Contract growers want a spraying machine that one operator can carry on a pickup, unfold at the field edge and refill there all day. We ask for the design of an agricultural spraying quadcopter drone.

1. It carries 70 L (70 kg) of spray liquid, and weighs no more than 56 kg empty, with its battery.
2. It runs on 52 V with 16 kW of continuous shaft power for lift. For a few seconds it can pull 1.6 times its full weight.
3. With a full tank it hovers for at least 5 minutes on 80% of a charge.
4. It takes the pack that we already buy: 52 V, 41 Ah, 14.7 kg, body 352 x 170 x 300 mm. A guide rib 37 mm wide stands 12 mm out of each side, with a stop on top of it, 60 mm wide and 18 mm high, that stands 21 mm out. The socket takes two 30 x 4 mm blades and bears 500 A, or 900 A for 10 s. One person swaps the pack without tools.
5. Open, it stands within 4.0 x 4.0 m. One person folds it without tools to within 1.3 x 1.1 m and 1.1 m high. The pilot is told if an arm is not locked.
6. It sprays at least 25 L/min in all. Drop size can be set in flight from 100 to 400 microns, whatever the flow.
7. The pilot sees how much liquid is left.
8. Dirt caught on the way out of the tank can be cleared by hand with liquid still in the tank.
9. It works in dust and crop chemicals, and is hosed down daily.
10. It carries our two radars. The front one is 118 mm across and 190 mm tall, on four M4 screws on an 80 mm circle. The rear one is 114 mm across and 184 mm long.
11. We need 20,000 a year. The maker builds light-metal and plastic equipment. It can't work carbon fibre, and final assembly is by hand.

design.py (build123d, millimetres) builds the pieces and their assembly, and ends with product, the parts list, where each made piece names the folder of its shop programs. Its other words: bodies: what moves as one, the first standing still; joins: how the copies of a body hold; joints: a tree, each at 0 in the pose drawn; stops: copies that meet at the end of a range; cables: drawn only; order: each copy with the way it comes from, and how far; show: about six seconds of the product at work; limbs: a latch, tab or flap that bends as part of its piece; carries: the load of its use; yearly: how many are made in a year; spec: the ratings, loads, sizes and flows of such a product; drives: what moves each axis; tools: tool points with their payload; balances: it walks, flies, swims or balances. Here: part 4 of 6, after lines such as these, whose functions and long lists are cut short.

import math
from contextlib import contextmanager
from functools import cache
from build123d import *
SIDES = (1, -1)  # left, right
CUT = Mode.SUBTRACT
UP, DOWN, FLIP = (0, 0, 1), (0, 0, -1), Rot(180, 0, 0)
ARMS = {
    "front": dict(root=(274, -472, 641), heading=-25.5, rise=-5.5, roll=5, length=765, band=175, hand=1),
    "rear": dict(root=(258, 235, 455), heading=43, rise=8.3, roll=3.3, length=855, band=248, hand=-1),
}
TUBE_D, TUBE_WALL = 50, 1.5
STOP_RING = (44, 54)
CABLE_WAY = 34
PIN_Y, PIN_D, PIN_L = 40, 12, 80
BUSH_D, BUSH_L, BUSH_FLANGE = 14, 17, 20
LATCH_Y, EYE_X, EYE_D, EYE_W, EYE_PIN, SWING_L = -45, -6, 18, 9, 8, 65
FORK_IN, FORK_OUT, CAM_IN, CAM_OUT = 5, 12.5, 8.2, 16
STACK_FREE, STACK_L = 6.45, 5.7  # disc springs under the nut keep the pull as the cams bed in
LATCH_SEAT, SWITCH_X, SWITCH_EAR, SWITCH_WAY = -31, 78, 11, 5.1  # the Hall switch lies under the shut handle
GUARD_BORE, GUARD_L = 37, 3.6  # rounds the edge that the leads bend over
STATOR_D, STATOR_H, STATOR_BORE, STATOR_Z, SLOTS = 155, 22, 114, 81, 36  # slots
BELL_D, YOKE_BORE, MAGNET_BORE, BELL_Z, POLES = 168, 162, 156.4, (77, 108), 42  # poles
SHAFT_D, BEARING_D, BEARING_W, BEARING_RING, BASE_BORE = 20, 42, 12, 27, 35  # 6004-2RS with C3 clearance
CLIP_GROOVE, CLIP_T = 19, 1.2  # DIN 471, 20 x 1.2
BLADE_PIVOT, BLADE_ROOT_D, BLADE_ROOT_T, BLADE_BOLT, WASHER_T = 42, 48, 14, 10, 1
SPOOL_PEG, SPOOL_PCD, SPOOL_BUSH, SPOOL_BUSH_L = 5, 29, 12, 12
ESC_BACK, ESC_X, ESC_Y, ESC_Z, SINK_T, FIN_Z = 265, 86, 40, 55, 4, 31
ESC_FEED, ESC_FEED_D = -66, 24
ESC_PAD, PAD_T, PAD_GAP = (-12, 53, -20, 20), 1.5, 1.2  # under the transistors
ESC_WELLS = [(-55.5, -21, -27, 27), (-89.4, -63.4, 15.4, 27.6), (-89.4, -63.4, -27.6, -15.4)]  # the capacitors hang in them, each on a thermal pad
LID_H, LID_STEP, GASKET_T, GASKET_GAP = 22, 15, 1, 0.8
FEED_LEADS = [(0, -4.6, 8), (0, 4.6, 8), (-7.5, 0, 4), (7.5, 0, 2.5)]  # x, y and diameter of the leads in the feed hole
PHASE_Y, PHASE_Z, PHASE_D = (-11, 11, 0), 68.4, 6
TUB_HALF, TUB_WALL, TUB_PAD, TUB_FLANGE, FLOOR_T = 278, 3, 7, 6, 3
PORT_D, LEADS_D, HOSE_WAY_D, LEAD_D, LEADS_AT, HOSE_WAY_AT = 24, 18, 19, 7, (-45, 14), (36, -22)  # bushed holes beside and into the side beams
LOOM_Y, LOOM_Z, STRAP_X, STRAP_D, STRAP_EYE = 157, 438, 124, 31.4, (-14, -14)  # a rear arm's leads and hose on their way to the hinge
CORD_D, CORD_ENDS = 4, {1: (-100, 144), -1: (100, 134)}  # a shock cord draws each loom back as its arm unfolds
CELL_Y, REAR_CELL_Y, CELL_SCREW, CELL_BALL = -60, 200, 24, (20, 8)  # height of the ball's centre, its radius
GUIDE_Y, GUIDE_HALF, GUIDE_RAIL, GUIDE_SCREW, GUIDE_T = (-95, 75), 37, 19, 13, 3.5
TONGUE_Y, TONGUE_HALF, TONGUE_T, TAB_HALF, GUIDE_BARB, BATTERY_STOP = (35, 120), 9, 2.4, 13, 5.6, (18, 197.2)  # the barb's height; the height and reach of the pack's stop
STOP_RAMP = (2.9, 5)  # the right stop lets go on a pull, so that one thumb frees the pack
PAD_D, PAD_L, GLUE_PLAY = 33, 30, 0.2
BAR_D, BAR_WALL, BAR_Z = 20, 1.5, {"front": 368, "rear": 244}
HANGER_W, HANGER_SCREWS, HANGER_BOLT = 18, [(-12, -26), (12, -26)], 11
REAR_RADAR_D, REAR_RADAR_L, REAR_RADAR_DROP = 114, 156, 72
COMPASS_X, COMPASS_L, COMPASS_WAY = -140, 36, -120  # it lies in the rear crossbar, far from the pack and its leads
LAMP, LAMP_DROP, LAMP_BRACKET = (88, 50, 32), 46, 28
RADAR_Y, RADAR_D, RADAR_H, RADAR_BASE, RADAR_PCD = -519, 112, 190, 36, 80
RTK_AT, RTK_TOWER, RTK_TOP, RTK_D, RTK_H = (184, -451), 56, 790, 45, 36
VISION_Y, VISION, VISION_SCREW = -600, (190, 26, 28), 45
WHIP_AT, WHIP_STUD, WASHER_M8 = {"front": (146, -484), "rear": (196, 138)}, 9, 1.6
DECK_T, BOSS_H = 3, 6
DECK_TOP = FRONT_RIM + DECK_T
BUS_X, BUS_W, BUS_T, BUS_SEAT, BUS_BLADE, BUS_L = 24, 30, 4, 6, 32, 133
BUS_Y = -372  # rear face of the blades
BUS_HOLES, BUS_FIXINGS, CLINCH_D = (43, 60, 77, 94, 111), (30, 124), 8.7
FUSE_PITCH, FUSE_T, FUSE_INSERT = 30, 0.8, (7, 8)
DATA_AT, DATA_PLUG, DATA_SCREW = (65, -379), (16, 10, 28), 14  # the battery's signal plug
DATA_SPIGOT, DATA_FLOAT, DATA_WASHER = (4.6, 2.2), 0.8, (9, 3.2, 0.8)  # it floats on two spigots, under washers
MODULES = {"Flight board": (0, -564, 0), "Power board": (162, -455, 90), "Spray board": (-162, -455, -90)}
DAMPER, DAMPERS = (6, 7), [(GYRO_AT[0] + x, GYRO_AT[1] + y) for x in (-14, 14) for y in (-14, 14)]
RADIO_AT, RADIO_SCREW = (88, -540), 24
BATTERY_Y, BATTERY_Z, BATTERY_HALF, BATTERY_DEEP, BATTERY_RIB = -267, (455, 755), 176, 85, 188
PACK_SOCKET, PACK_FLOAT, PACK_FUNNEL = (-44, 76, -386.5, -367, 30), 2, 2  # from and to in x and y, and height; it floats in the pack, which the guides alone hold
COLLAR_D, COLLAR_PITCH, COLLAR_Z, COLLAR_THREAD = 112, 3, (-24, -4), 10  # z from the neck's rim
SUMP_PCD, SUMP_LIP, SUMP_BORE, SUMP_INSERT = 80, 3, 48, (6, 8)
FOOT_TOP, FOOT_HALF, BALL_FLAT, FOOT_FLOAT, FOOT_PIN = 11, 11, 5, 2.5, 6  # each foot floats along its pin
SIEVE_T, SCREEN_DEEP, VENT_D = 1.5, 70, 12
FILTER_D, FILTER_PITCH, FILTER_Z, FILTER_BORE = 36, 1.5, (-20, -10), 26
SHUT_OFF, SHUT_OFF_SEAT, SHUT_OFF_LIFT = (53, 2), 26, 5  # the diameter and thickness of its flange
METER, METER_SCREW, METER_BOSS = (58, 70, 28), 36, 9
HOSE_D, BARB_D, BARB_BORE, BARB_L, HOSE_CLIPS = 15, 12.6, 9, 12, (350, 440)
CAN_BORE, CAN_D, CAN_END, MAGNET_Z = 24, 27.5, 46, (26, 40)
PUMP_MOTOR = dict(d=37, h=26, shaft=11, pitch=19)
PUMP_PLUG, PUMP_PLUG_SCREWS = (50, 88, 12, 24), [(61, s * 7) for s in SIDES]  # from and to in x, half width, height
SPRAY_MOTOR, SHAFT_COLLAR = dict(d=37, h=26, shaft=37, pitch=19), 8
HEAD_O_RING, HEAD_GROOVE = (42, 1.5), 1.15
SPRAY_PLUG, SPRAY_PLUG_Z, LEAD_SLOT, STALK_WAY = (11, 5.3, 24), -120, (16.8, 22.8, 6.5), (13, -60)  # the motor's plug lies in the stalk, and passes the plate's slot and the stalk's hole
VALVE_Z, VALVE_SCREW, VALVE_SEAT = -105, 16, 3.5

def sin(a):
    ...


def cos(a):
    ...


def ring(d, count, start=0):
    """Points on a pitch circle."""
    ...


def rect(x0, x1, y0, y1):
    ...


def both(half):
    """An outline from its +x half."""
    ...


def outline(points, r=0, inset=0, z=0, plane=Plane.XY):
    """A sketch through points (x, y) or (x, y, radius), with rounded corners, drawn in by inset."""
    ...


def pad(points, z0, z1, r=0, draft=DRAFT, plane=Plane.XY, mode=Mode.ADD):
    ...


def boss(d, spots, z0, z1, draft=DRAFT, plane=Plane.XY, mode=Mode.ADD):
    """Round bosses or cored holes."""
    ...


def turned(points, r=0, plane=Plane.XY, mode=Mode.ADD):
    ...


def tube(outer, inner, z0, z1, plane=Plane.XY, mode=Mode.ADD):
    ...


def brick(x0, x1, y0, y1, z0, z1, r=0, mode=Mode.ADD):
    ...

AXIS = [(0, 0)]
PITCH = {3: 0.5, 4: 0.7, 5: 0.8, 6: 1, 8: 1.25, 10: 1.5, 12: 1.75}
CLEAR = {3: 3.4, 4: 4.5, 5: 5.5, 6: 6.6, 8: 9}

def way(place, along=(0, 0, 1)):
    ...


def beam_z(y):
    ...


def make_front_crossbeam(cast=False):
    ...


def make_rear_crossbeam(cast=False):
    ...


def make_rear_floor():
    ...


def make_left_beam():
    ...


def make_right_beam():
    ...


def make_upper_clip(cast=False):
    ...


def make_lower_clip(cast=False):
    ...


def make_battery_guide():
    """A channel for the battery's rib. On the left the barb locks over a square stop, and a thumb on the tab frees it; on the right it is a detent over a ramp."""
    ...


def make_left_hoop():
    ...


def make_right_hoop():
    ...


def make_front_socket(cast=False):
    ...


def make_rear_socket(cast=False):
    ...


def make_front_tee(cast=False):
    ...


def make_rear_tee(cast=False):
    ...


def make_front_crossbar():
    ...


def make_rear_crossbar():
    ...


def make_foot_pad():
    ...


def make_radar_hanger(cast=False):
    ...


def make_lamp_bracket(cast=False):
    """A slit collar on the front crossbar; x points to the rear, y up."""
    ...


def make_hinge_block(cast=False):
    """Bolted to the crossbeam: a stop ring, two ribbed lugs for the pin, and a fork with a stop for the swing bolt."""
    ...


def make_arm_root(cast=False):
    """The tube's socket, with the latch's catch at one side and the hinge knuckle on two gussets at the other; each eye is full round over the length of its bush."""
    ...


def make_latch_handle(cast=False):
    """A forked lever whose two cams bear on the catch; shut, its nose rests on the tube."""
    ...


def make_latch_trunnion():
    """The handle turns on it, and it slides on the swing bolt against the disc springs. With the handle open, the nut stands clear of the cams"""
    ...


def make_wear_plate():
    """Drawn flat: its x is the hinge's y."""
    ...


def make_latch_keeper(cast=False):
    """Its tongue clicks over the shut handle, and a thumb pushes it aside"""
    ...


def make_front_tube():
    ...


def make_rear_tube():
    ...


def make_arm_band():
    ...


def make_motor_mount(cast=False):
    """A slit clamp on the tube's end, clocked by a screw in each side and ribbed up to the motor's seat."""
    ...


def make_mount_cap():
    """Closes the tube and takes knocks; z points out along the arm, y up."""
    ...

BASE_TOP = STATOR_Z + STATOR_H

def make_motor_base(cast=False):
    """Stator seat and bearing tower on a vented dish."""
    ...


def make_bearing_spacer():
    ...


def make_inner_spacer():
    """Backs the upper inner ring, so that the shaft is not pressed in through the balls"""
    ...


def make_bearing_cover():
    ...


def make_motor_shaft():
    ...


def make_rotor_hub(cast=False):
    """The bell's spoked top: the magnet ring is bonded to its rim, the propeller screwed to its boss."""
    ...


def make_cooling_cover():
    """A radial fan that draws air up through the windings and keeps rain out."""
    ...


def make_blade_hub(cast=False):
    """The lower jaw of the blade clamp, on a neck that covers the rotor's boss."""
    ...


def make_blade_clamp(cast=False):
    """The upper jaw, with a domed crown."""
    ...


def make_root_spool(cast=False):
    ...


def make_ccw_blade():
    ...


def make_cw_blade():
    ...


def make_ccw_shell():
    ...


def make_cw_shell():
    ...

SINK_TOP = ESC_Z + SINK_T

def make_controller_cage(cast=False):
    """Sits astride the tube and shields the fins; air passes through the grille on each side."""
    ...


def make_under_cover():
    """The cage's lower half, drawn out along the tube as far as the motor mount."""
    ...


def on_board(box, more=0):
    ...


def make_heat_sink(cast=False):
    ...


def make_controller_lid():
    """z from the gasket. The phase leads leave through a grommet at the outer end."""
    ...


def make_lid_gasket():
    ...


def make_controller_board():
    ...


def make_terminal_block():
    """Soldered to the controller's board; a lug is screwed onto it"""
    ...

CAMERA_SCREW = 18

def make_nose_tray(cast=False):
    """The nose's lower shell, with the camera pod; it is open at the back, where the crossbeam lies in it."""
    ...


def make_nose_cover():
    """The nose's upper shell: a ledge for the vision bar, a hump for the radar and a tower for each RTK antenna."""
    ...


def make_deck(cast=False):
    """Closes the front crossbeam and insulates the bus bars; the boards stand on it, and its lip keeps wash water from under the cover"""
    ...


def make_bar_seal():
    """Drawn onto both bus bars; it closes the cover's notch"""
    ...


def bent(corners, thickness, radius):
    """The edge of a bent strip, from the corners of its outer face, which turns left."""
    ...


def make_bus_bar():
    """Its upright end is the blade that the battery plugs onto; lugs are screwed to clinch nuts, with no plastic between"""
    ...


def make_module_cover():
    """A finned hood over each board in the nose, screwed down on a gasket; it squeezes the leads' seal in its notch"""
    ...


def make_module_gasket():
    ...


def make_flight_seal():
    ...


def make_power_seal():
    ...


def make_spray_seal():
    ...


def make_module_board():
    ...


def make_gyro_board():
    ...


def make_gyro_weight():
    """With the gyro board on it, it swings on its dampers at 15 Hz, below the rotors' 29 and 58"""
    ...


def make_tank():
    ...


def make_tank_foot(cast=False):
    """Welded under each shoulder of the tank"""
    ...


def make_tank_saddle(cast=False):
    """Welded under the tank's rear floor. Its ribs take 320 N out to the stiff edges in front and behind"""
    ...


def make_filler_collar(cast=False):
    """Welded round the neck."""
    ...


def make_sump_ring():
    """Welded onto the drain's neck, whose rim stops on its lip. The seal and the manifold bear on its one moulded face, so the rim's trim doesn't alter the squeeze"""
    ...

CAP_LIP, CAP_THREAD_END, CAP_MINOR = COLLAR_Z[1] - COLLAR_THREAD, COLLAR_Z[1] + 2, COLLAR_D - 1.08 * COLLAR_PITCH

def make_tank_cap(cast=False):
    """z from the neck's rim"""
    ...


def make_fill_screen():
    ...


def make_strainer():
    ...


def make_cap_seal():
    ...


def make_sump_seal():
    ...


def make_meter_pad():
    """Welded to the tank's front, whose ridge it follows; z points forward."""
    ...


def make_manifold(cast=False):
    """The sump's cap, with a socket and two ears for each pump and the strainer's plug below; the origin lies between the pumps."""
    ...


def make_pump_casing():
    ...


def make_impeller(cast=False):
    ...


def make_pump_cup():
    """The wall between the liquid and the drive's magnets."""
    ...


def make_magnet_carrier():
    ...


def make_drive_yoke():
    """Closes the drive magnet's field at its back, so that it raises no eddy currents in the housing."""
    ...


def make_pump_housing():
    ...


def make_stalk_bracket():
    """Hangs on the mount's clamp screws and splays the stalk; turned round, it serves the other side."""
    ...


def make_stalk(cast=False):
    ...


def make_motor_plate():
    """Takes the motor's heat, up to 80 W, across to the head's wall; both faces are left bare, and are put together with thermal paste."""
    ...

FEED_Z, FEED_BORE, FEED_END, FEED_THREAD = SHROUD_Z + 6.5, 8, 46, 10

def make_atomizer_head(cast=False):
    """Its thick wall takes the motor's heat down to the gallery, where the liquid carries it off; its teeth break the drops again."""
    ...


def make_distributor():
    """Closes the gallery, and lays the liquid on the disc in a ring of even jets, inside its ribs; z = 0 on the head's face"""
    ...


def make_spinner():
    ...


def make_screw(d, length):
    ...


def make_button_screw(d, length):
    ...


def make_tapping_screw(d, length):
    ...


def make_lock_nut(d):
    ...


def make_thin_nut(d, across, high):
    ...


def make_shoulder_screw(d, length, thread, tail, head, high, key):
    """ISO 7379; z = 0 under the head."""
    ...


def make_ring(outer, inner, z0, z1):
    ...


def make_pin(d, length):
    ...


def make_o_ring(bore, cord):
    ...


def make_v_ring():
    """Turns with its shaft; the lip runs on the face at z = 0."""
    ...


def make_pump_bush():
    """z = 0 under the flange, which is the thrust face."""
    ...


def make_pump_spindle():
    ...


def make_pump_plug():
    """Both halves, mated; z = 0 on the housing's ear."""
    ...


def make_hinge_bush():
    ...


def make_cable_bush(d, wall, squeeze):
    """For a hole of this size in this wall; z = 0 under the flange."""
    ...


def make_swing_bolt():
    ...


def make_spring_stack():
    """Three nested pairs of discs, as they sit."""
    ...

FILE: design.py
def make_latch_switch():
    """z off its seat; the lead leaves through the spigot."""
    with BuildPart() as switch:
        brick(-6, 6, -5, 5, 0, 5, 1.5)
        brick(-SWITCH_EAR - 4, 0, -4, 4, 0, 2, 3.5)
        boss(5, AXIS, 0, LATCH_SEAT + TUBE_D / 2 - TUBE_WALL, 0)
        boss(CLEAR[3], [(-SWITCH_EAR, 0)], 0, 2, 0, mode=CUT)
    return switch.part


def make_edge_guard():
    with BuildPart() as guard:
        turned([(STOP_RING[0] / 2 + 0.2, 0.2), (STOP_RING[0] / 2 + 0.05, GUARD_L), (GUARD_BORE / 2, GUARD_L, 1.6), (GUARD_BORE / 2, 0.2, 1.6)])
    return guard.part


def make_clinch_nut():
    with BuildPart() as nut:
        turned([(3, -0.9), (CLINCH_D / 2, -0.9), (CLINCH_D / 2, 0), (5.5, 0), (5.5, 4), (3, 4)])
    return nut.part


def make_circlip():
    r = CLIP_GROOVE / 2
    with BuildPart() as clip:
        boss(CLIP_GROOVE + 4.2, [(0, 0.5)], 0, CLIP_T, 0)
        brick(-5.8, 5.8, -r - 3, -r / 2, 0, CLIP_T, 1)
        boss(CLIP_GROOVE, AXIS, 0, CLIP_T, 0, mode=CUT)
        brick(-1.8, 1.8, -2 * r, 0, 0, CLIP_T, mode=CUT)
        boss(2, [(s * 3.8, -r - 1.2) for s in SIDES], 0, CLIP_T, 0, mode=CUT)
    return clip.part


def make_bearing_outer():
    with BuildPart() as race:
        r, seal = BEARING_D / 2, BEARING_RING / 2 + 0.1
        turned([(seal, 0.3), (r - 3.5, 0.3), (r - 3.5, 0), (r, 0), (r, BEARING_W), (r - 3.5, BEARING_W), (r - 3.5, BEARING_W - 0.3), (seal, BEARING_W - 0.3)])
    return race.part


def make_stator_stack():
    r = STATOR_D / 2
    tooth = lambda a: [(q * cos(a + b), q * sin(a + b)) for q, b in ((62, -2.4), (r - 2, -1.9), (r - 1.6, -4), (r, -4), (r, 4), (r - 1.6, 4), (r - 2, 1.9), (62, 2.4))]
    with BuildPart() as stack:
        pad([p for k in range(SLOTS) for p in tooth(360 * k / SLOTS)], STATOR_Z, BASE_TOP, 0, 0)
        boss(STATOR_BORE + 0.06, AXIS, STATOR_Z, BASE_TOP, 0, mode=CUT)
    return stack.part


def make_stator_coils():
    with BuildPart() as coils:
        tube(128, 124.4, STATOR_Z - 6, STATOR_Z - 3)  # the phases' links
        with PolarLocations(0, SLOTS):
            pad(rect(-5, 5, STATOR_Z - 4.5, BASE_TOP + 4.5), 62.4, 74.5, 3, 0, Plane.YZ)
            brick(62.3, 75, -2.62, 2.62, STATOR_Z, BASE_TOP, mode=CUT)
    return coils.part


def make_magnet_ring():
    r = MAGNET_BORE / 2
    pole = lambda a: [(q * cos(a + b), q * sin(a + b)) for q, b in ((YOKE_BORE / 2 + 0.1, -3.5), (r + 0.15, -3.5), (r + 0.15, 3.5), (YOKE_BORE / 2 + 0.1, 3.5))]
    with BuildPart() as rotor:
        tube(BELL_D, YOKE_BORE, *BELL_Z)
        add([Solid.extrude(outline(pole(360 * k / POLES), z=STATOR_Z - 1), (0, 0, STATOR_H + 2)) for k in range(POLES)])
    return rotor.part

def make_small_stator(d, h, shaft, pitch):
    """A small outrunner's base and windings; it hangs from z = 0."""
    with BuildPart() as base:
        turned([(2.6, 0), (d / 2 - 2, 0), (d / 2 - 2, -4.5), (d / 2 - 3, -4.5), (d / 2 - 3, 3 - h), (2.6, 3 - h)])
        with PolarLocations(0, 12, 15):
            brick(d / 4, d / 2, -0.5, 0.5, -h, -5.5, mode=CUT)
        boss(3, ring(pitch, 4), 0, -4.5, 0, mode=CUT)
    return base.part


def make_small_rotor(d, h, shaft, pitch, thread=0):
    """Its bell and 5 mm shaft, which ends in a flat; a threaded one has a collar too."""
    with BuildPart() as bell:
        turned([(0, -1), (2.55, -1), (2.55, 2 - h), (d / 2 - 2.7, 2 - h), (d / 2 - 2.7, -5), (d / 2, -5), (d / 2, 1 - h), (d / 2 - 1, -h), (2.5, -h), (2.5, -h - shaft), (0, -h - shaft)])
        brick(2, 3, -3, 3, -h - shaft, -h, mode=CUT)
        if thread:
            boss(SHAFT_COLLAR, AXIS, -h, thread - h - shaft, 0)
    return bell.part


PLUG_SEAT = DECK_TOP + 14


def make_battery():
    """A cased 14-cell pack with a handle, corner bumpers, guide ribs and a hood for its socket; the origin lies under its middle."""
    (z0, z1), w, d, guide = BATTERY_Z, BATTERY_HALF, BATTERY_DEEP, beam_z(BATTERY_Y)
    (x0, x1, y0, y1, high), (stop, reach), seat = PACK_SOCKET, BATTERY_STOP, guide + GUIDE_Y[1]
    with BuildPart() as pack:
        loft([outline(rect(-w, w, -d, d), 14, inset, z) for inset, z in ((10, z0), (0, z0 + 20), (0, z1 - 14), (12, z1))], ruled=True)
        for x, y in rect(-w + 12, w - 12, -d + 16, d - 16):
            brick(x - 21, x + 21, y - 20, y + 20, z0 - 6, z0 + 30, 10)
        for x in (-135, -95, -48, 48, 95, 135):
            brick(x - 1.5, x + 1.5, -d - 1, -d + 1.5, z0 + 36, z1 - 70, mode=CUT)
        for low, top in ((36, 110), (120, 132)):
            brick(-7, 7, -d - 1, -d + 8, z0 + low, z0 + top, mode=CUT)  # air slot
        for y in (-28, 28):
            brick(-w + 36, w - 36, y - 3, y + 3, z0 - 4, z0 + 1, 2)  # ribs under it
        brick(-BATTERY_RIB, BATTERY_RIB, -GUIDE_RAIL + 0.4, GUIDE_RAIL - 0.4, z0 + 50, seat)
        pad([(-reach, seat), (reach, seat), (reach, seat + stop), (STOP_RAMP[0] - reach, seat + stop), (-reach, seat + stop - STOP_RAMP[1])], -30, 30, 0, 0, Plane.XZ)
        brick(-x1 - 2 * PACK_FLOAT, x1 + 2 * PACK_FLOAT, y0 - 2 * PACK_FLOAT - BATTERY_Y, -d + 20, PLUG_SEAT, z1 - 16, 5)
        brick(x0 - PACK_FLOAT, x1 + PACK_FLOAT, y0 - PACK_FLOAT - BATTERY_Y, y1 + PACK_FLOAT - BATTERY_Y, PLUG_SEAT, PLUG_SEAT + high, 3, CUT)
        pad(bent([(85, z1), (70, z1 + 42), (-70, z1 + 42), (-85, z1)], 14, 8), -14, 14, 0, 0, Plane.XZ)
        brick(-90, 90, -18, 18, z1 - 1, z1 + 5, 6)
    return pack.part


def make_battery_socket():
    """Takes both blades and the signal plug through funnels; z from its mouth."""
    (x0, x1, y0, y1, high), (x, y), (w, d, _) = PACK_SOCKET, DATA_AT, DATA_PLUG
    blades = [(rect(s * BUS_X - BUS_W / 2 - 0.5, s * BUS_X + BUS_W / 2 + 0.5, BUS_Y - BUS_T, BUS_Y), 0, high - 3) for s in SIDES]
    with BuildPart() as socket:
        brick(x0, x1, y0, y1, 0, high, 1)
        for way_in, r, deep in (*blades, (rect(x - w / 2 - 0.1, x + w / 2 + 0.1, y - d / 2 - 0.1, y + d / 2 + 0.1), 2, high / 2)):
            add(Solid.make_loft([outline(way_in, r, -flare, z).outer_wire() for flare, z in ((PACK_FUNNEL, 0), (0, 2 * PACK_FUNNEL), (0, deep))], ruled=True), mode=CUT)
    return socket.part


def make_data_plug():
    """z from the deck; its tip is tapered to find the battery's socket."""
    w, d, high = DATA_PLUG
    with BuildPart() as plug:
        brick(-w / 2, w / 2, -d / 2, d / 2, 0, high - 3, 2)
        pad(rect(-w / 2, w / 2, -d / 2, d / 2), high - 3, high, 2, 25)
        brick(-DATA_SCREW - 5, DATA_SCREW + 5, -d / 2, d / 2, BOSS_H, BOSS_H + 2, 3)
        boss(DATA_SPIGOT[0] + 2 * DATA_FLOAT, [(s * DATA_SCREW, 0) for s in SIDES], BOSS_H, BOSS_H + 2, 0, mode=CUT)
    return plug.part


def make_main_fuse():
    with BuildPart() as fuse:
        brick(-6, FUSE_PITCH + 6, -6, 6, 0, FUSE_T, 3)
        brick(7, FUSE_PITCH - 7, -6, 6, 0, 7, 1)
        boss(6.4, [(0, 0), (FUSE_PITCH, 0)], 0, FUSE_T, 0, mode=CUT)
    return fuse.part


def make_radar_base():
    with BuildPart() as base:
        turned([(0, 0), (RADAR_D / 2 + 2, 0), (RADAR_D / 2 + 3, RADAR_BASE, 1), (0, RADAR_BASE)])
        boss(4, ring(RADAR_PCD, 4, 45), 0, 10, 0, mode=CUT)
    return base.part


def make_radar_dome():
    with BuildPart() as dome:
        turned([(0, RADAR_BASE), (RADAR_D / 2 + 2, RADAR_BASE), (RADAR_D / 2 - 1, RADAR_H, 9), (0, RADAR_H)])
    return dome.part


REAR_RADAR_SCREWS = [(x, y + REAR_RADAR_DROP) for x, y in HANGER_SCREWS]


def make_rear_radar():
    r, half = REAR_RADAR_D / 2, REAR_RADAR_L / 2
    with BuildPart() as radar:
        turned([(0, -half), (r - 1, -half, 5), (r, half, 3), (30, half), (30, half + 6), (37, half + 6), (37, half + 28, 4), (0, half + 28)])
        for s in SIDES:
            boss(4, REAR_RADAR_SCREWS, s * half, s * (half - 10), 0, mode=CUT)
    return radar.part


def make_vision_bar():
    w, d, h = (v / 2 for v in VISION)
    with BuildPart() as bar:
        pad(both([(w - 22, -d), (w, -d + 10), (w, d)]), 0, 2 * h, 4, 3)
        for s in SIDES:
            turned([(0, -8), (11, -8), (11, 3), (8, 3), (7, 1.5), (0, 3.5)], plane=Plane((s * (w - 11), -d + 5, h), z_dir=(s * sin(25), -cos(25), 0)))
            boss(6, [(s * 36, h)], d - 2, d + 1, 0, Plane.XZ)
        boss(4, [(s * VISION_SCREW, 0) for s in SIDES], 0, 10, 0, mode=CUT)
    return bar.part


def make_camera():
    with BuildPart() as camera:
        pad(rect(-27, 27, -15, 15), 0, 10, 4, 8)
        turned([(0, 9), (9, 9), (9, 13), (7, 13), (6.5, 11.5), (0, 13)])
        boss(3, [(s * CAMERA_SCREW, 0) for s in SIDES], 0, 7, 0, mode=CUT)
    return camera.part


def make_rtk_antenna():
    r = RTK_D / 2
    with BuildPart() as antenna:
        turned([(0, -12), (6, -12), (6, 0), (r + 1, 0), (r - 1.5, RTK_H, 5), (0, RTK_H)])
    return antenna.part


def make_whip(base, high, length):
    with BuildPart() as whip:
        turned([(0, -WHIP_STUD), (4, -WHIP_STUD), (4, 0), (base / 2, 0), (base / 2 - 1, high, 3), (4.2, high), (3.4, length, 3), (0, length)])
    return whip.part


LAMP_STUDS, LAMP_STUD = [(s * 16, 0) for s in SIDES], 11


def make_lamp():
    w, h, d = LAMP
    with BuildPart() as lamp:
        pad(rect(-w / 2, w / 2, -h / 2, h / 2), d, 0, 10, 5)
        brick(-w / 2 + 6, w / 2 - 6, -h / 2 + 7, h / 2 - 7, d - 3, d, 4, CUT)
        boss(4, LAMP_STUDS, 1, -LAMP_STUD, 0)
    return lamp.part


def make_lamp_lenses():
    d = LAMP[2]
    with BuildPart() as lenses:
        brick(-33, 33, -1.5, 1.5, d - 3, d - 2.4)
        for x in range(-28, 29, 14):
            brick(x - 1, x + 1, -8, 8, d - 3, d - 2.4)
        boss(11, [(x, y) for x in range(-28, 29, 14) for y in (-8, 8)], d - 3, d + 0.5, 30)
    return lenses.part


def make_load_cell():
    high, r = CELL_BALL
    with BuildPart() as cell:
        brick(-12, 12, -CELL_SCREW - 7, CELL_SCREW + 7, 0, 4, 6)
        turned([(0, 3), (11.5, 3), (11.5, 11), (BALL_FLAT - 0.5, 11), (BALL_FLAT - 0.5, high - 4), (0, high - 4)])
        with Locations((0, 0, high)):
            Sphere(r)
        for s in SIDES:
            brick(s * BALL_FLAT, s * (r + 1), -r, r, high - r, high + r, mode=CUT)
        boss(5, [(0, high)], -r - 1, r + 1, 0, Plane.YZ, CUT)
        boss(CLEAR[5], [(0, s * CELL_SCREW) for s in SIDES], 0, 4, 0, mode=CUT)
    return cell.part


METER_PORT = (10, 14)  # half the spacing, and the height off the back


def make_flow_meter():
    w, h, d = (v / 2 for v in METER)
    with BuildPart() as meter:
        pad(rect(-w, w, -h, h), 0, 2 * d, 6, 4)
        brick(-METER_SCREW - 6, METER_SCREW + 6, -7, 7, 0, 3, 5)
        for s in SIDES:
            boss(BARB_D, [(s * METER_PORT[0], METER_PORT[1])], h - 3, h + 24, 0, Plane.XZ)
            boss(BARB_D, [(h - 14, METER_PORT[1])], s * (w - 4), s * (w + 14), 0, Plane.YZ)
            boss(BARB_BORE + 0.2, [(s * METER_PORT[0], METER_PORT[1])], h + 24, 8 - h, 0, Plane.XZ, CUT)
            boss(BARB_BORE, [(h - 14, METER_PORT[1])], s * METER_PORT[0], s * (w + 14), 0, Plane.YZ, CUT)
        boss(CLEAR[4], [(s * METER_SCREW, 0) for s in SIDES], 0, 3, 0, mode=CUT)
    return meter.part


VALVE_PORT, VALVE_END, VALVE_SOCKET = (12, 17), 12 + BARB_L, (4, 16, 32)


def make_valve():
    """z off its seat, y up the stalk."""
    with BuildPart() as valve:
        brick(-5, 5, -VALVE_SCREW - 4, VALVE_SCREW + 4, 0, 3, 4)
        brick(-9, 19, -11, 11, 2, 26, 4)
        boss(BARB_D, [VALVE_PORT], -VALVE_END, VALVE_END, 0, Plane.XZ)
        boss(18, [(4, 0)], 26, 38, 0)
        boss(11, [VALVE_SOCKET[::2]], 0, -VALVE_SOCKET[1], 0, Plane.XZ)
        boss(8, [VALVE_SOCKET[::2]], 6 - VALVE_SOCKET[1], -VALVE_SOCKET[1], 0, Plane.XZ, CUT)
        boss(BARB_BORE, [VALVE_PORT], -VALVE_END, VALVE_END, 0, Plane.XZ, CUT)
        boss(3.3, [(0, s * VALVE_SCREW) for s in SIDES], 0, 3, 0, mode=CUT)
    return valve.part


VALVE_PLUG_L = 10


def make_valve_plug():
    """z = 0 at the socket's mouth."""
    with BuildPart() as plug:
        turned([(0, -6), (3.5, -6), (4, -5.5), (4, 0), (5, 0), (5, 5), (2.6, VALVE_PLUG_L), (0, VALVE_PLUG_L)])
    return plug.part


def make_atomizer_plug():
    """Both halves, mated; a lead enters at each end."""
    w, d, length = (v / 2 for v in SPRAY_PLUG)
    with BuildPart() as plug:
        brick(-d, d, -w, w, -length, length, 2)
        boss(4.8, AXIS, -length, length, 0, mode=CUT)
    return plug.part


def make_slit_grommet(d, lead):
    """It is laid round a lead whose plug has gone through the bare hole; z = 0 under the flange."""
    r, bore = d / 2, lead / 2 - 0.1
    with BuildPart() as grommet:
        turned([(bore, -4), (r - 0.3, -4), (r + 0.2, -3.2), (r + 0.2, 0), (r + 1.6, 0), (r + 1.6, 1.5, 1), (bore, 1.5)])
    return grommet.part


ELBOW_REACH, ELBOW_END = 9, 8 + BARB_L


def make_hose_elbow():
    """z = 0 on the face that it is screwed into; the barb points along y."""
    with BuildPart() as elbow:
        boss(12, AXIS, -FEED_THREAD, 1, 0)
        brick(-7, 7, -7, 7, 0, ELBOW_REACH + 7, 2)
        boss(BARB_D, [(0, ELBOW_REACH)], 0, -ELBOW_END, 0, Plane.XZ)
        boss(FEED_BORE, AXIS, -FEED_THREAD, ELBOW_REACH + 4, 0, mode=CUT)
        boss(BARB_BORE, [(0, ELBOW_REACH)], 0, -ELBOW_END, 0, Plane.XZ, CUT)
    return elbow.part


def make_ear_clamp():
    r = HOSE_D / 2
    with BuildPart() as clamp:
        boss(HOSE_D + 1, AXIS, -3.5, 3.5, 0)
        brick(r - 1, r + 3, -2.5, 2.5, -3.5, 3.5, 1)
        boss(HOSE_D - 0.2, AXIS, -3.5, 3.5, 0, mode=CUT)
    return clamp.part


HOSE_DROP = HOSE_D / 2 + 2


def make_hose_clip():
    """Stuck on at z = 0; the hose runs along y."""
    with BuildPart() as clip:
        brick(-9, 9, -9, 9, 0, 2, 2)
        boss(HOSE_D + 3, [(0, HOSE_DROP)], -4, 4, 0, Plane.XZ)
        boss(HOSE_D, [(0, HOSE_DROP)], -5, 5, 0, Plane.XZ, CUT)
        brick(-5, 5, -5, 5, HOSE_DROP, 2 * HOSE_DROP + 1, mode=CUT)
    return clip.part


def make_breather():
    with BuildPart() as valve:
        turned([(4, -10), (VENT_D / 2, -10), (VENT_D / 2, 0), (12, 0), (12, 9, 2), (0, 9), (0, 7), (4, 7)])
        with PolarLocations(0, 4):
            brick(0, 13, -2.6, 2.6, 3, 6, mode=CUT)
    return valve.part


FILTER_O_RING, FILTER_GROOVE = (37, 2), 1.55


def make_filter_plug():
    """z = 0 on the face that it seals on."""
    length, r = FILTER_Z[1] - FILTER_Z[0], FILTER_D / 2
    with BuildPart() as plug:
        turned([(0, -6), (r + 5, -6, 1), (r + 5, 0), (r, 0), (r, length - 1), (r - 1, length), (FILTER_BORE / 2, length), (FILTER_BORE / 2, -3), (0, -3)])
        with PolarLocations(0, 8):
            brick(r + 4, r + 8, -2, 2, -6, -0.5, 1.5)  # grips
        tube(FILTER_O_RING[0] + 2.5 * FILTER_O_RING[1], FILTER_O_RING[0] - 0.4, -FILTER_GROOVE, 0, mode=CUT)
    return plug.part


def make_shut_off_cage():
    """z = 0 on its seat; the spring lies in its hub."""
    (d, flange), r = SHUT_OFF, SHUT_OFF_SEAT / 2
    with BuildPart() as cage:
        tube(d, SHUT_OFF_SEAT, -flange, 0)
        with PolarLocations(0, 3):
            pad([(r + 2.3, 0), (r + 5, 0), (r + 5, 19, 3), (3, 19), (3, 16), (r + 2.3, 16)], -1, 1, 0, 0, Plane.XZ)
        tube(11, 5.2, SHUT_OFF_LIFT + 4, 19)
    return cage.part


def make_shut_off_poppet():
    """Held open."""
    with BuildPart() as poppet:
        boss(5, AXIS, -SHUT_OFF[1], 19, 0)
        boss(SHUT_OFF_SEAT + 4, AXIS, SHUT_OFF_LIFT, SHUT_OFF_LIFT + 2.5, 0)
    return poppet.part


def make_feed_boot():
    """From the controller's floor down into the arm's tube; its web grips the four leads, which are laid in through a slit with their lugs on."""
    r = ESC_FEED_D / 2
    with BuildPart() as boot:
        turned([(r - 1.5, 19.5), (r - 0.1, 19.5), (r - 0.1, ESC_Z - 1), (r + 0.1, ESC_Z), (r + 0.3, SINK_TOP), (r + 2, SINK_TOP), (r + 2, SINK_TOP + 1.5), (r - 1.5, SINK_TOP + 1.5), (r - 1.5, 49), (0, 49), (0, 43), (r - 1.5, 43)])
        for x, y, d in FEED_LEADS:
            boss(d - 0.4, [(x, y)], 42, 50, 0, mode=CUT)
    return boot.part


def make_loom_strap():
    """Round the x axis."""
    with BuildPart() as strap:
        boss(STRAP_D + 2.4, AXIS, -2.5, 2.5, 0, Plane.YZ)
        boss(CORD_D + 4, [STRAP_EYE], -2.5, 2.5, 0, Plane.YZ)
        boss(STRAP_D, AXIS, -2.5, 2.5, 0, Plane.YZ, CUT)
        boss(CORD_D - 0.2, [STRAP_EYE], -2.5, 2.5, 0, Plane.YZ, CUT)
    return strap.part


def make_vent_patch():
    with BuildPart() as patch:
        boss(10, AXIS, 0, 0.3, 0)
    return patch.part


def make_radio():
    with BuildPart() as radio:
        brick(-RADIO_SCREW - 4, RADIO_SCREW + 4, -5, 5, 0, 2, 3)
        brick(-19, 19, -16, 16, 0, 14, 3)
        boss(3.3, [(s * RADIO_SCREW, 0) for s in SIDES], 0, 2, 0, mode=CUT)
    return radio.part


LUG_T, WAVE_T = 2, 0.5
LUGS = {"Cable lug": (16, 6, 13, 8.5, 6, 34), "Feed lug": (16, 5, 12, 7.5, 5.5, 24), "Phase lug": (10, 5, 11, 6.8, 4.8, 20.5),  # mm2, stud, width, barrel, bore, reach from the stud
        "Small lug": (6, 6, 11, 5.5, 3.8, 19)}


def make_lug(stud, width, barrel, bore, reach):
    with BuildPart() as lug:
        brick(-width / 2, reach / 2 + 1, -width / 2, width / 2, 0, LUG_T, width / 2 - 1.5)
        boss(barrel, [(0, barrel / 2)], stud + 3, reach, 0, Plane.YZ)
        boss(bore, [(0, barrel / 2)], reach / 2 + 1, reach, 0, Plane.YZ, CUT)
        boss(stud + 0.4, AXIS, 0, LUG_T, 0, mode=CUT)
    return lug.part


def make_thermal_pad(box):
    with BuildPart() as sheet:
        pad(on_board(box, -1), 0, PAD_T, 3, 0)
    return sheet.part


def make_phase_grommet():
    with BuildPart() as grommet:
        pad(both([(17.2, 0), (16.3, 12.7, 2)]), ESC_X - 5, ESC_X + 3, 0, 0, Plane.YZ)
        for x0, x1 in ((ESC_X - 5, ESC_X - 2.8), (ESC_X + 0.1, ESC_X + 3)):
            pad(both([(19, 0.2), (19, 12.9, 2)]), x0, x1, 0, 0, Plane.YZ)
        boss(PHASE_D - 0.4, [(y, PHASE_Z - SINK_TOP - GASKET_GAP) for y in PHASE_Y], ESC_X - 6, ESC_X + 4, 0, Plane.YZ, CUT)
    return grommet.part


# ---------------------------------------------------------------- the pieces

DIE_CAST, NYLON, WET, BLACK = "aluminium A380", "PA6-GF30", "PP-GF30", "#2b2c2e plastic"
POWDER, SHELL, TUBE_GREY = "#303133 paint", "#9a9c9e plastic", "#55575a paint"
MAKERS, PIECES = {}, {}


def made(name, maker, material, finish, **more):
    MAKERS[name], PIECES[name] = maker, {"folder": name.lower().replace(" ", "_"), "material": material, "finish": finish, **more}


def bought(name, sold_as, maker, *sizes, **more):
    MAKERS[name], PIECES[name] = lambda: maker(*sizes), {"bought": sold_as, **more}
    return name


def thread(male, d, start, end, pitch=None):
    return {"male": male, "d": d, "pitch": pitch or PITCH[d], "from": list(start), "to": list(end)}


def sockets(d, spots, z0, z1):
    return [thread(False, d, (x, y, z0), (x, y, z1)) for x, y in spots]


# Machine screws without a lock nut come with a locking patch on the thread.
def screw(d, length):
    return bought(f"Screw M{d}x{length}", f"ISO4762 M{d}x{length}", make_screw, d, length, finish="blackened stainless steel")


def button(d, length):
    return bought(f"Button screw M{d}x{length}", f"ISO7380 M{d}x{length}", make_button_screw, d, length, finish="stainless steel")


def tapping(d, length):
    return bought(f"Tapping screw {d}x{length}", f"TAPPING {d}x{length}", make_tapping_screw, d, length, finish="stainless steel")


def nut(d):
    return bought(f"Lock nut M{d}", f"ISO10511 M{d}", make_lock_nut, d, finish="blackened stainless steel")


made("Front crossbeam", make_front_crossbeam, DIE_CAST, POWDER)
made("Rear crossbeam", make_rear_crossbeam, DIE_CAST, POWDER)
made("Rear floor", make_rear_floor, "aluminium 5052-H32", "black anodised")
made("Left beam", make_left_beam, "aluminium 6063-T6", "#48494b paint")
made("Right beam", make_right_beam, "aluminium 6063-T6", "#48494b paint")
made("Upper clip", make_upper_clip, NYLON, BLACK)
made("Lower clip", make_lower_clip, NYLON, BLACK)
made("Battery guide", make_battery_guide, NYLON, BLACK)
made("Left hoop", make_left_hoop, "aluminium 6061-T6", TUBE_GREY)
made("Right hoop", make_right_hoop, "aluminium 6061-T6", TUBE_GREY)
made("Front socket", make_front_socket, DIE_CAST, POWDER)
made("Rear socket", make_rear_socket, DIE_CAST, POWDER)
made("Front tee", make_front_tee, DIE_CAST, POWDER)
made("Rear tee", make_rear_tee, DIE_CAST, POWDER)
made("Front crossbar", make_front_crossbar, "aluminium 6061-T6", TUBE_GREY)
made("Rear crossbar", make_rear_crossbar, "aluminium 6061-T6", POWDER)
made("Foot pad", make_foot_pad, "rubber EPDM", "black rubber")
made("Radar hanger", make_radar_hanger, NYLON, BLACK)
made("Lamp bracket", make_lamp_bracket, NYLON, "#6a6b6d plastic")
made("Hinge block", make_hinge_block, DIE_CAST, POWDER)
made("Arm root", make_arm_root, DIE_CAST, POWDER)
made("Latch handle", make_latch_handle, DIE_CAST, "black paint")
made("Latch trunnion", make_latch_trunnion, "stainless steel 303", "stainless steel")
made("Wear plate", make_wear_plate, "stainless spring steel 301", "stainless steel")
made("Latch keeper", make_latch_keeper, NYLON, BLACK)
made("Front tube", make_front_tube, "aluminium 7075-T6", TUBE_GREY)
made("Rear tube", make_rear_tube, "aluminium 7075-T6", TUBE_GREY)
made("Arm band", make_arm_band, "rubber EPDM", "black rubber")
made("Motor mount", make_motor_mount, DIE_CAST, POWDER)
made("Mount cap", make_mount_cap, NYLON, "#3c3d3f plastic")
made("Motor base", make_motor_base, DIE_CAST, POWDER)
made("Bearing spacer", make_bearing_spacer, "aluminium 6061-T6", "aluminium")
made("Inner spacer", make_inner_spacer, "aluminium 6061-T6", "aluminium")
made("Bearing cover", make_bearing_cover, "stainless steel 304", "stainless steel")
made("Motor shaft", make_motor_shaft, "stainless steel 420", "stainless steel")
made("Rotor hub", make_rotor_hub, DIE_CAST, "aluminium")
made("Cooling cover", make_cooling_cover, NYLON, "#b4b5b7 plastic")
made("Blade hub", make_blade_hub, DIE_CAST, "#4a4b4d paint")
made("Blade clamp", make_blade_clamp, DIE_CAST, "#4a4b4d paint")
made("Root spool", make_root_spool, DIE_CAST, "aluminium")
made("CCW blade", make_ccw_blade, NYLON, "#4b4c4e plastic")
made("CW blade", make_cw_blade, NYLON, "#4b4c4e plastic")
made("CCW shell", make_ccw_shell, NYLON, "#4b4c4e plastic")
made("CW shell", make_cw_shell, NYLON, "#4b4c4e plastic")
made("Controller cage", make_controller_cage, NYLON, "#47484a plastic")
made("Under cover", make_under_cover, NYLON, "#3c3d3f plastic")
made("Heat sink", make_heat_sink, DIE_CAST, "#5c5d5f paint")
made("Controller lid", make_controller_lid, DIE_CAST, "#c4c5c7 paint")
made("Lid gasket", make_lid_gasket, "rubber EPDM", "black rubber")
made("Controller board", make_controller_board, "FR4", "green")
made("Terminal block", make_terminal_block, "copper", "tin")
made("Nose tray", make_nose_tray, "ASA", SHELL)
made("Nose cover", make_nose_cover, "ASA", SHELL)
made("Deck", make_deck, "PA6-GF30 V0", BLACK)
made("Bus bar", make_bus_bar, "copper", "silver")
made("Module cover", make_module_cover, DIE_CAST, "aluminium")
for name in MODULES:
    made(name, make_module_board, "FR4", "green")
made("Gyro board", make_gyro_board, "FR4", "green")
made("Gyro weight", make_gyro_weight, "mild steel S235", "zinc steel")
made("Module gasket", make_module_gasket, "rubber EPDM", "black rubber")
made("Flight seal", make_flight_seal, "rubber EPDM", "black rubber")
made("Power seal", make_power_seal, "rubber EPDM", "black rubber")
made("Spray seal", make_spray_seal, "rubber EPDM", "black rubber")
made("Bar seal", make_bar_seal, "rubber EPDM", "black rubber")
made("Tank", make_tank, "HDPE", "#dededc plastic")
made("Tank foot", make_tank_foot, "HDPE", "#dededc plastic")
made("Tank saddle", make_tank_saddle, "HDPE", "#dededc plastic")
made("Sump ring", make_sump_ring, "HDPE", "#dededc plastic")
made("Filler collar", make_filler_collar, "HDPE", "#dededc plastic", threads=[thread(True, COLLAR_D, (0, 0, COLLAR_Z[1]), (0, 0, CAP_LIP - 1), COLLAR_PITCH)])
made("Tank cap", make_tank_cap, "PP", BLACK, threads=[thread(False, COLLAR_D, (0, 0, CAP_LIP), (0, 0, CAP_THREAD_END), COLLAR_PITCH)])
made("Fill screen", make_fill_screen, "PP", "white plastic")
made("Strainer", make_strainer, "PP", "white plastic")
made("Cap seal", make_cap_seal, "rubber FKM", "black rubber")
made("Sump seal", make_sump_seal, "rubber FKM", "black rubber")
made("Meter pad", make_meter_pad, "HDPE", "#dededc plastic")
made("Manifold", make_manifold, WET, BLACK, threads=[thread(False, FILTER_D, (0, 0, FILTER_Z[0]), (0, 0, FILTER_Z[1]), FILTER_PITCH)])
made("Pump casing", make_pump_casing, WET, BLACK)
made("Impeller", make_impeller, "PBT-GF30", BLACK)
made("Pump cup", make_pump_cup, WET, BLACK)
made("Magnet carrier", make_magnet_carrier, NYLON, BLACK)
made("Drive yoke", make_drive_yoke, "mild steel S235", "zinc steel")
made("Pump housing", make_pump_housing, DIE_CAST, POWDER)
made("Stalk bracket", make_stalk_bracket, "stainless steel 304", POWDER)
made("Stalk", make_stalk, NYLON, "#3c3d3f plastic")
made("Motor plate", make_motor_plate, DIE_CAST, "#e2703a paint")
made("Atomizer head", make_atomizer_head, DIE_CAST, "#2b2c2e paint")
made("Distributor", make_distributor, WET, BLACK)
made("Spinner", make_spinner, WET, BLACK)

ROTOR_MOTOR = "frameless brushless outrunner motor 155 x 22, 65 KV, 52 V, 22 N m, 42 N m peak"
bought("Stator stack", ROTOR_MOTOR, make_stator_stack, material="laminated silicon steel", finish="steel", grams=720)

bought("Stator coils", ROTOR_MOTOR, make_stator_coils, material="copper", finish="copper", grams=560)
bought("Magnet ring", ROTOR_MOTOR, make_magnet_ring, material="steel ring with neodymium magnets", finish="#d8d9db paint", grams=530)
bought("Bearing inner ring", "BEARING 6004", make_ring, BEARING_RING, SHAFT_D, 0, BEARING_W)
bought("Bearing outer ring", "BEARING 6004", make_bearing_outer)
bought("Shaft circlip", "shaft circlip DIN 471 20 x 1.2, groove 19 x 1.3", make_circlip, material="spring steel", finish="blackened spring steel", grams=1.3, flexible=True)
bought("Blade bolt", "shoulder screw 10 x 30, M8, ISO 7379, 12.9, zinc flake", make_shoulder_screw, BLADE_BOLT, 30, 8, 13, 16, 7, 5, material="alloy steel", finish="zinc steel", grams=33, threads=[thread(True, 8, (0, 0, -30), (0, 0, -43))])
bought("Blade bush", f"plain composite bush {BLADE_BOLT} x {SPOOL_BUSH} x {SPOOL_BUSH_L}", make_ring, SPOOL_BUSH, BLADE_BOLT + 0.04, -SPOOL_BUSH_L / 2, SPOOL_BUSH_L / 2, material="steel strip with sintered bronze and PTFE lining",
       finish="tin-plated steel", grams=3)
bought("Blade washer", "PTFE thrust washer 10.3 x 36 x 1", make_ring, 36, 10.3, 0, WASHER_T, material="PTFE", finish="white plastic", grams=2)
bought("Foot pin", "shoulder screw 6 x 10, M5, ISO 7379, stainless", make_shoulder_screw, FOOT_PIN, 10, 5, 9.5, 10, 4.5, 3, material="stainless steel", finish="stainless steel", grams=6, threads=[thread(True, 5, (0, 0, -10), (0, 0, -19.5))])
bought("Hinge pin", f"shoulder screw {PIN_D} x {PIN_L}, M10, ISO 7379, 12.9, zinc flake", make_shoulder_screw, PIN_D, PIN_L, 10, 16, 18, 9, 6, material="alloy steel", finish="zinc steel", grams=96, threads=[thread(True, 10, (0, 0, -PIN_L), (0, 0, -PIN_L - 16))])
# A wrapped bush is sold 0.03 to 0.07 over its bore; it is drawn as it sits
bought("Hinge bush", f"flanged composite bush {PIN_D} x {BUSH_D} x {BUSH_L}, flange {BUSH_FLANGE}", make_hinge_bush, material="steel strip with sintered bronze and PTFE lining", finish="tin-plated steel", grams=6.5)
bought("Swing bolt", f"swing bolt DIN 444 M8 x {SWING_L}, stainless", make_swing_bolt, material="stainless steel", finish="stainless steel", grams=34, threads=[thread(True, 8, (SWING_L - 22, 0, 0), (SWING_L, 0, 0))])
bought("Latch pin", "shoulder screw 8 x 25, M6, ISO 7379, 12.9, zinc flake", make_shoulder_screw, EYE_PIN, 2 * FORK_OUT, 6, 11, 13, 5.5, 4, material="alloy steel", finish="zinc steel", grams=17,
       threads=[thread(True, 6, (0, 0, -2 * FORK_OUT), (0, 0, -2 * FORK_OUT - 11))])
bought("Screw M6x20", "ISO4762 M6x20", make_screw, 6, 20, material="alloy steel", finish="zinc steel")
bought("Latch switch", "flat Hall switch 12 x 10 x 5 with one ear, 5 to 24 V, potted", make_latch_switch, material="PBT", finish=BLACK, grams=3)
bought("Disc springs", f"six disc springs DIN 2093 A 16 x 8.2 x 0.9 in nested pairs, {STACK_FREE} free, 2 kN at {STACK_L}", make_spring_stack, material="stainless spring steel", finish="stainless steel", grams=6)
bought("Edge guard", f"push-in edge guard ring for a {STOP_RING[0]} mm hole", make_edge_guard, material="rubber EPDM", finish="black rubber", grams=1.6)
bought("Latch magnet", "MAGNET 5x3", make_pin, 5, 3)
for name, box in (("Thermal pad", ESC_PAD), ("Well pad", ESC_WELLS[0]), ("Wing pad", ESC_WELLS[1])):
    long, wide = box[1] - box[0] - 2, box[3] - box[2] - 2
    bought(name, f"soft self-adhesive thermal gap pad {long:g} x {wide:.3g} x {PAD_T}, 6 W/mK", make_thermal_pad, box, material="silicone", finish="#8fa6c4 plastic", grams=round(long * wide / 220, 1))
bought("Phase grommet", "slit three-hole cable grommet 34 x 13 for 6 mm leads", make_phase_grommet, material="rubber EPDM", finish="black rubber", grams=2)
bought("Feed boot", "slit four-hole cable boot 24 x 41 for leads of 8, 8, 4 and 2.5 mm", make_feed_boot, material="rubber EPDM", finish="black rubber", grams=7)
bought("Clinch nut M6", "CLINCH M6", make_clinch_nut, finish="zinc steel")
bought("Insert M6", f"INSERT M6x{FUSE_INSERT[1]}", make_ring, FUSE_INSERT[0], 6, -FUSE_INSERT[1], 0, finish="brass")
bought("Main fuse", f"bolt-down fuse 50 A, 70 V DC, breaks 2.5 kA, M6 holes {FUSE_PITCH} apart", make_main_fuse, material="tinned copper in PA66", finish="#a02018 plastic", grams=4)
bought("Data plug", "sealed blind-mate signal plug 16 x 10, four gold pins, floating flange", make_data_plug, material="PBT", finish=BLACK, grams=6)
bought("Wide washer M3", "large washer ISO 7093 M3, 3.2 x 9 x 0.8", make_ring, *DATA_WASHER[:2], 0, DATA_WASHER[2], material="stainless steel", finish="stainless steel", grams=0.3)
bought("Vent patch", "self-adhesive vent patch 10 mm, IP67, membrane on a polyester carrier", make_vent_patch, material="PET", finish="white plastic", grams=0.05)
for d, outer, bore in ((5, 10, 5.3), (6, 12, 6.4)):
    bought(f"Wave washer M{d}", f"DIN137 M{d}", make_ring, outer, bore, 0, WAVE_T, finish="stainless steel")
bought("Breather", "two-way tank breather valve M12, 8 mm bore, opens at 3 mbar, with its seal", make_breather, material="PP and FKM", finish=BLACK, grams=5, threads=[thread(True, VENT_D, (0, 0, 0), (0, 0, -10))])
bought("Filter plug", f"hollow hand screw plug M{FILTER_D} x {FILTER_PITCH}, grooved for an O-ring", make_filter_plug, material="PP", finish=BLACK, grams=13,
       threads=[thread(True, FILTER_D, (0, 0, 0), (0, 0, FILTER_Z[1] - FILTER_Z[0]), FILTER_PITCH)])
bought("Filter O-ring", "ORING {}x{}".format(*FILTER_O_RING), make_o_ring, *FILTER_O_RING, material="rubber FKM")
CHECK_VALVE = f"spring-closed check valve insert DN 25, flange {SHUT_OFF[0]}, {SHUT_OFF_LIFT} mm lift"
bought("Shut-off cage", CHECK_VALVE, make_shut_off_cage, material="PP with a stainless spring", finish="white plastic", grams=6)
bought("Shut-off poppet", CHECK_VALVE, make_shut_off_poppet, material="PP and FKM", finish="white plastic", grams=3)
bought("Insert M5", f"INSERT M5x{SUMP_INSERT[1]}", make_ring, SUMP_INSERT[0], 5, -SUMP_INSERT[1], 0, finish="brass")
bought("Hose elbow", "swivel hose elbow M12 to 12 mm, with its seal", make_hose_elbow, material="stainless steel", finish="blackened stainless steel", grams=26, threads=[thread(True, 12, (0, 0, 0), (0, 0, -FEED_THREAD))])
bought("Ear clamp", "one-ear hose clamp 15.7 x 7", make_ear_clamp, material="stainless steel", finish="stainless steel", grams=2)
bought("Hose clip", "self-adhesive clip for a 15 mm hose", make_hose_clip, material="PA66", finish=BLACK, grams=1.5)
for name, (area, stud, *sizes) in LUGS.items():
    bought(name, f"tubular cable lug for {area} mm2, M{stud} stud, tinned copper", make_lug, stud, *sizes, material="copper", finish="tin", grams=round(area * sizes[-1] / 75, 1))
PACK = f"lithium flight battery 52 V, 41 Ah, 14 cells, with protection, thermistors, CAN gauge, electronic switch and a socket for 500 A, 900 A for 10 s, that floats {PACK_FLOAT} mm each way"
bought("Battery", PACK, make_battery, material="cased lithium cells", finish="#77797b plastic", grams=14550)
bought("Battery socket", PACK, make_battery_socket, material="PBT with sprung silver-plated contacts", finish=BLACK, grams=150)
FRONT_RADAR = "rotating millimetre-wave radar 112 x 190, 24 V 18 W"
bought("Radar base", FRONT_RADAR, make_radar_base, material="aluminium", finish="#58595b paint", grams=320, threads=sockets(4, ring(RADAR_PCD, 4, 45), 0, 10))
bought("Radar dome", FRONT_RADAR, make_radar_dome, material="PC", finish="#a9abad plastic", grams=300)
bought("Rear radar", "rotating millimetre-wave radar 114 x 184, 24 V 18 W", make_rear_radar, material="PC dome on aluminium", finish="#85878a plastic", grams=600,
       threads=[t for s in SIDES for t in sockets(4, REAR_RADAR_SCREWS, s * REAR_RADAR_L / 2, s * (REAR_RADAR_L / 2 - 10))])
bought("Vision bar", "fisheye vision camera bar 190 mm, 12 V 4 W", make_vision_bar, material="aluminium and glass", finish=BLACK, grams=170, threads=sockets(4, [(s * VISION_SCREW, 0) for s in SIDES], 0, 10))
bought("Camera", "low-light camera module 54 x 30, 12 V 2 W", make_camera, material="aluminium and glass", finish="#b9bbbd plastic", grams=35, threads=sockets(3, [(s * CAMERA_SCREW, 0) for s in SIDES], 0, 7))
bought("RTK antenna", "RTK helix antenna 45 mm, M12 stud", make_rtk_antenna, material="PC", finish="#b0b2b4 plastic", grams=40, threads=[thread(True, 12, (0, 0, 0), (0, 0, -12))])
for name, sizes in (("Front whip", (20, 8, 62)), ("Rear whip", (40, 34, 112))):
    bought(name, f"whip antenna 2.4 and 5.8 GHz, {sizes[2]} mm, M8 stud", make_whip, *sizes, material="TPU over brass", finish=BLACK, grams=sizes[0], threads=[thread(True, 8, (0, 0, 0), (0, 0, -WHIP_STUD))])
bought("Thin nut M12", "ISO4035 M12", make_thin_nut, 12, 18, 6, finish="stainless steel")
bought("Thin nut M8", "ISO4035 M8", make_thin_nut, 8, 13, 4, finish="stainless steel")
bought("Washer M8", "ISO7089 M8", make_ring, 16, 8.4, 0, WASHER_M8, finish="stainless steel")
for d, wall, squeeze, material in ((CABLE_WAY, TUB_PAD, 0.1, "PA66"), (PORT_D, TUB_PAD, 0.1, "PA66"), (HOSE_WAY_D, TUB_PAD, 0.1, "PA66"), (LEADS_D, TUB_WALL, 0.1, "PA66"), (LEAD_D, TUB_WALL, 0.2, "rubber EPDM")):
    bought(f"Cable bush {d}", f"push-in cable grommet for a {d} mm hole in a {wall} mm wall", make_cable_bush, d, wall, squeeze, material=material, finish=BLACK if material == "PA66" else "black rubber", grams=0.5)
bought("Lamp", "LED work lamp 52 V 75 W", make_lamp, material="aluminium", finish=BLACK, grams=170, threads=[thread(True, 4, (x, y, 0), (x, y, -LAMP_STUD)) for x, y in LAMP_STUDS])
bought("Lamp lenses", "lens array, 2 x 5 at 14 mm", make_lamp_lenses, material="PC", finish="white plastic", grams=5)
bought("Load cell", "load cell 100 kg, flanged, with a ball eye", make_load_cell, material="aluminium", finish="aluminium", grams=40, threads=[thread(False, 5, (-BALL_FLAT, 0, CELL_BALL[0]), (BALL_FLAT, 0, CELL_BALL[0]))])
bought("Flow meter", "twin electromagnetic flow meter 2 x 20 L/min, 12 V", make_flow_meter, material="PP", finish=BLACK, grams=190)
bought("Valve", "solenoid valve 12 V 4 W, 2/2 way, 9 mm bore, Kv 1.6, normally shut, with a sealed socket", make_valve, material="PP and FKM", finish=BLACK, grams=60)
bought("Gel damper", "self-adhesive silicone gel damper {} x {}, 0.1 N/mm".format(*DAMPER), make_pin, *DAMPER, material="silicone", finish="#8fa6c4 plastic", grams=0.2)
bought("Compass", f"three-axis compass with CAN, potted, {BAR_D - 2 * BAR_WALL - GLUE_PLAY:g} x {COMPASS_L}, 12 V 0.4 W", make_pin, BAR_D - 2 * BAR_WALL - GLUE_PLAY, COMPASS_L, material="PC", finish=BLACK, grams=11)
bought("Loom strap", f"releasable cable strap with an eye, for a bundle of {STRAP_D} mm", make_loom_strap, material="PA66", finish=BLACK, grams=1.5)
bought("Cord stop", f"crimped end stop for {CORD_D} mm shock cord", make_ring, 9, CORD_D - 0.2, -6, 0, material="aluminium", finish="aluminium", grams=0.8)
bought("Radio", "radio link module with two video inputs and RTK receiver, sealed, 12 V 8 W", make_radio, material="aluminium", finish="aluminium", grams=45)
for name, sizes, sold_as, grams in (("Pump", PUMP_MOTOR, "3115, 150 KV, 52 V 120 W", (75, 45)), ("Spray", SPRAY_MOTOR, "3115, 360 KV, 52 V 400 W, potted", (78, 52))):
    tip, stud = -sizes["h"] - sizes["shaft"], 15 * (name == "Spray")
    bought(f"{name} motor base", f"brushless outrunner motor {sold_as}", make_small_stator, *sizes.values(), material="copper on silicon steel", finish="copper", grams=grams[0], threads=sockets(3, ring(sizes["pitch"], 4), 0, -4.5))
    bought(f"{name} motor bell", f"brushless outrunner motor {sold_as}", make_small_rotor, *sizes.values(), stud, material="aluminium and steel", finish="grey anodised", grams=grams[1],
           threads=[thread(True, 5, (0, 0, tip), (0, 0, tip + stud))] if stud else [])
COUPLING = "six-pole magnetic coupling 0.5 N m, rings 22 x 10 x 14 and 34.9 x 30 x 14, the outer for a steel yoke"
bought("Impeller magnet", COUPLING, make_ring, 22, 10, *MAGNET_Z, material="neodymium sealed in PP", finish="dark grey", grams=26)
bought("Drive magnet", COUPLING, make_ring, 34.9, 30, *MAGNET_Z, material="neodymium", finish="nickel", grams=26)
bought("Pump spindle", "ceramic pump spindle 4 x 50 with a 9 mm thrust collar, ground", make_pump_spindle, material="alumina", finish="white plastic", grams=2.7)
bought("Pump bush", "flanged carbon bush 4 x 6 x 7, flange 8.5", make_pump_bush, material="resin-impregnated carbon", finish=BLACK, grams=0.3)
bought("Pump plug", "sealed three-pole plug and socket, 15 A, IP67", make_pump_plug, material="PA66", finish=BLACK, grams=22, threads=sockets(3, PUMP_PLUG_SCREWS, 0, 6))
bought("V-ring", f"V-ring shaft seal for {SHAFT_COLLAR} mm", make_v_ring, material="rubber FKM", finish="black rubber", grams=0.2)
bought("Head O-ring", "ORING {}x{}".format(*HEAD_O_RING), make_o_ring, *HEAD_O_RING, material="rubber FKM")
bought("Atomizer plug", "three-pole plug and socket MR30, 15 A, under a shrink sleeve", make_atomizer_plug, material="PA66", finish=BLACK, grams=3)
bought("Valve plug", "sealed two-pole plug 8 mm, with a latch, IP67", make_valve_plug, material="PA66", finish=BLACK, grams=2)
for d, lead in ((STALK_WAY[0], 5), (LEAD_D, 3)):
    bought(f"Slit grommet {d}", f"slit cable grommet for a {d} mm hole and a {lead} mm lead", make_slit_grommet, d, lead, material="rubber EPDM", finish="black rubber", grams=d / 20)
bought("Casing O-ring", "ORING 56x2", make_o_ring, 56, 2, material="rubber FKM")
bought("Spigot O-ring", "ORING 22x2.5", make_o_ring, 22, 2.5, material="rubber FKM")

# ---------------------------------------------------------------- where each copy goes, in the order of assembly

PLACES, BODIES, STEPS = {}, {"frame": []}, [[]]
JOINS, JOINTS, STOPS, DRIVES, LIMBS, CABLES = [], [], [], [], [], []


def listed(v):
    return [round(c, 5) for c in v]


def copy(piece, place, body="frame"):
    PLACES.setdefault(piece, []).append(place)
    BODIES.setdefault(body, []).append(name := f"{piece}-{len(PLACES[piece])}")
    return name


def step(names, come, travel, **more):
    STEPS[-1].append({"put": names, **({"from": listed(come), "travel": travel} if STEPS[-1] and travel else {}), **more})
    return names


def put(piece, place=Location(), come=UP, travel=30, body="frame", **more):
    """One copy; it comes from that side of its own place."""
    return step([copy(piece, place, body)], way(place, come), travel, **more)[0]


def drive_in(piece, place, spots, body="frame", travel=None):
    """Screws or nuts at these spots of a face, coming from its +z."""
    names = [copy(piece, place * Pos(*at), body) for at in spots]
    return step(names, way(place), travel or (float(piece.rpartition("x")[2]) + 2 if "x" in piece else 14))


def bolt(d, length, place, grip, body="frame"):
    """A screw through a grip that begins at this face, and its lock nut."""
    drive_in(screw(d, length), place, AXIS, body)
    drive_in(nut(d), place * Pos(0, 0, -grip) * FLIP, AXIS, body)


@contextmanager
def group(name, come=UP, travel=40, **more):
    """Built aside, then put in as one."""
    STEPS.append([])
    yield
    steps = STEPS.pop()
    first = not any("put" in s for s in STEPS[-1])
    STEPS[-1] += [{"group": name, "steps": steps}, {"put": ["@" + name], **({} if first else more or {"from": listed(come), "travel": travel})}]


def hinge(name, on, moves, place, **more):
    JOINTS.append({"name": name, "type": "hinge", "on": on, "moves": moves, "at": listed(place.position), "axis": listed(way(place)), **more})


def label(end, side):
    return f"{end} {'left' if side > 0 else 'right'}"


CORNERS = [(end, side) for end in ARMS for side in SIDES]
ALONG_X, ALONG_Y = Rot(0, 90, 0), Rot(-90, 0, 0)  # turn a screw's head that way
FOLDED = {}


def fit_bush(d, place, wall):
    JOINS.append([put(f"Cable bush {d}", place, travel=10), wall, "press"])
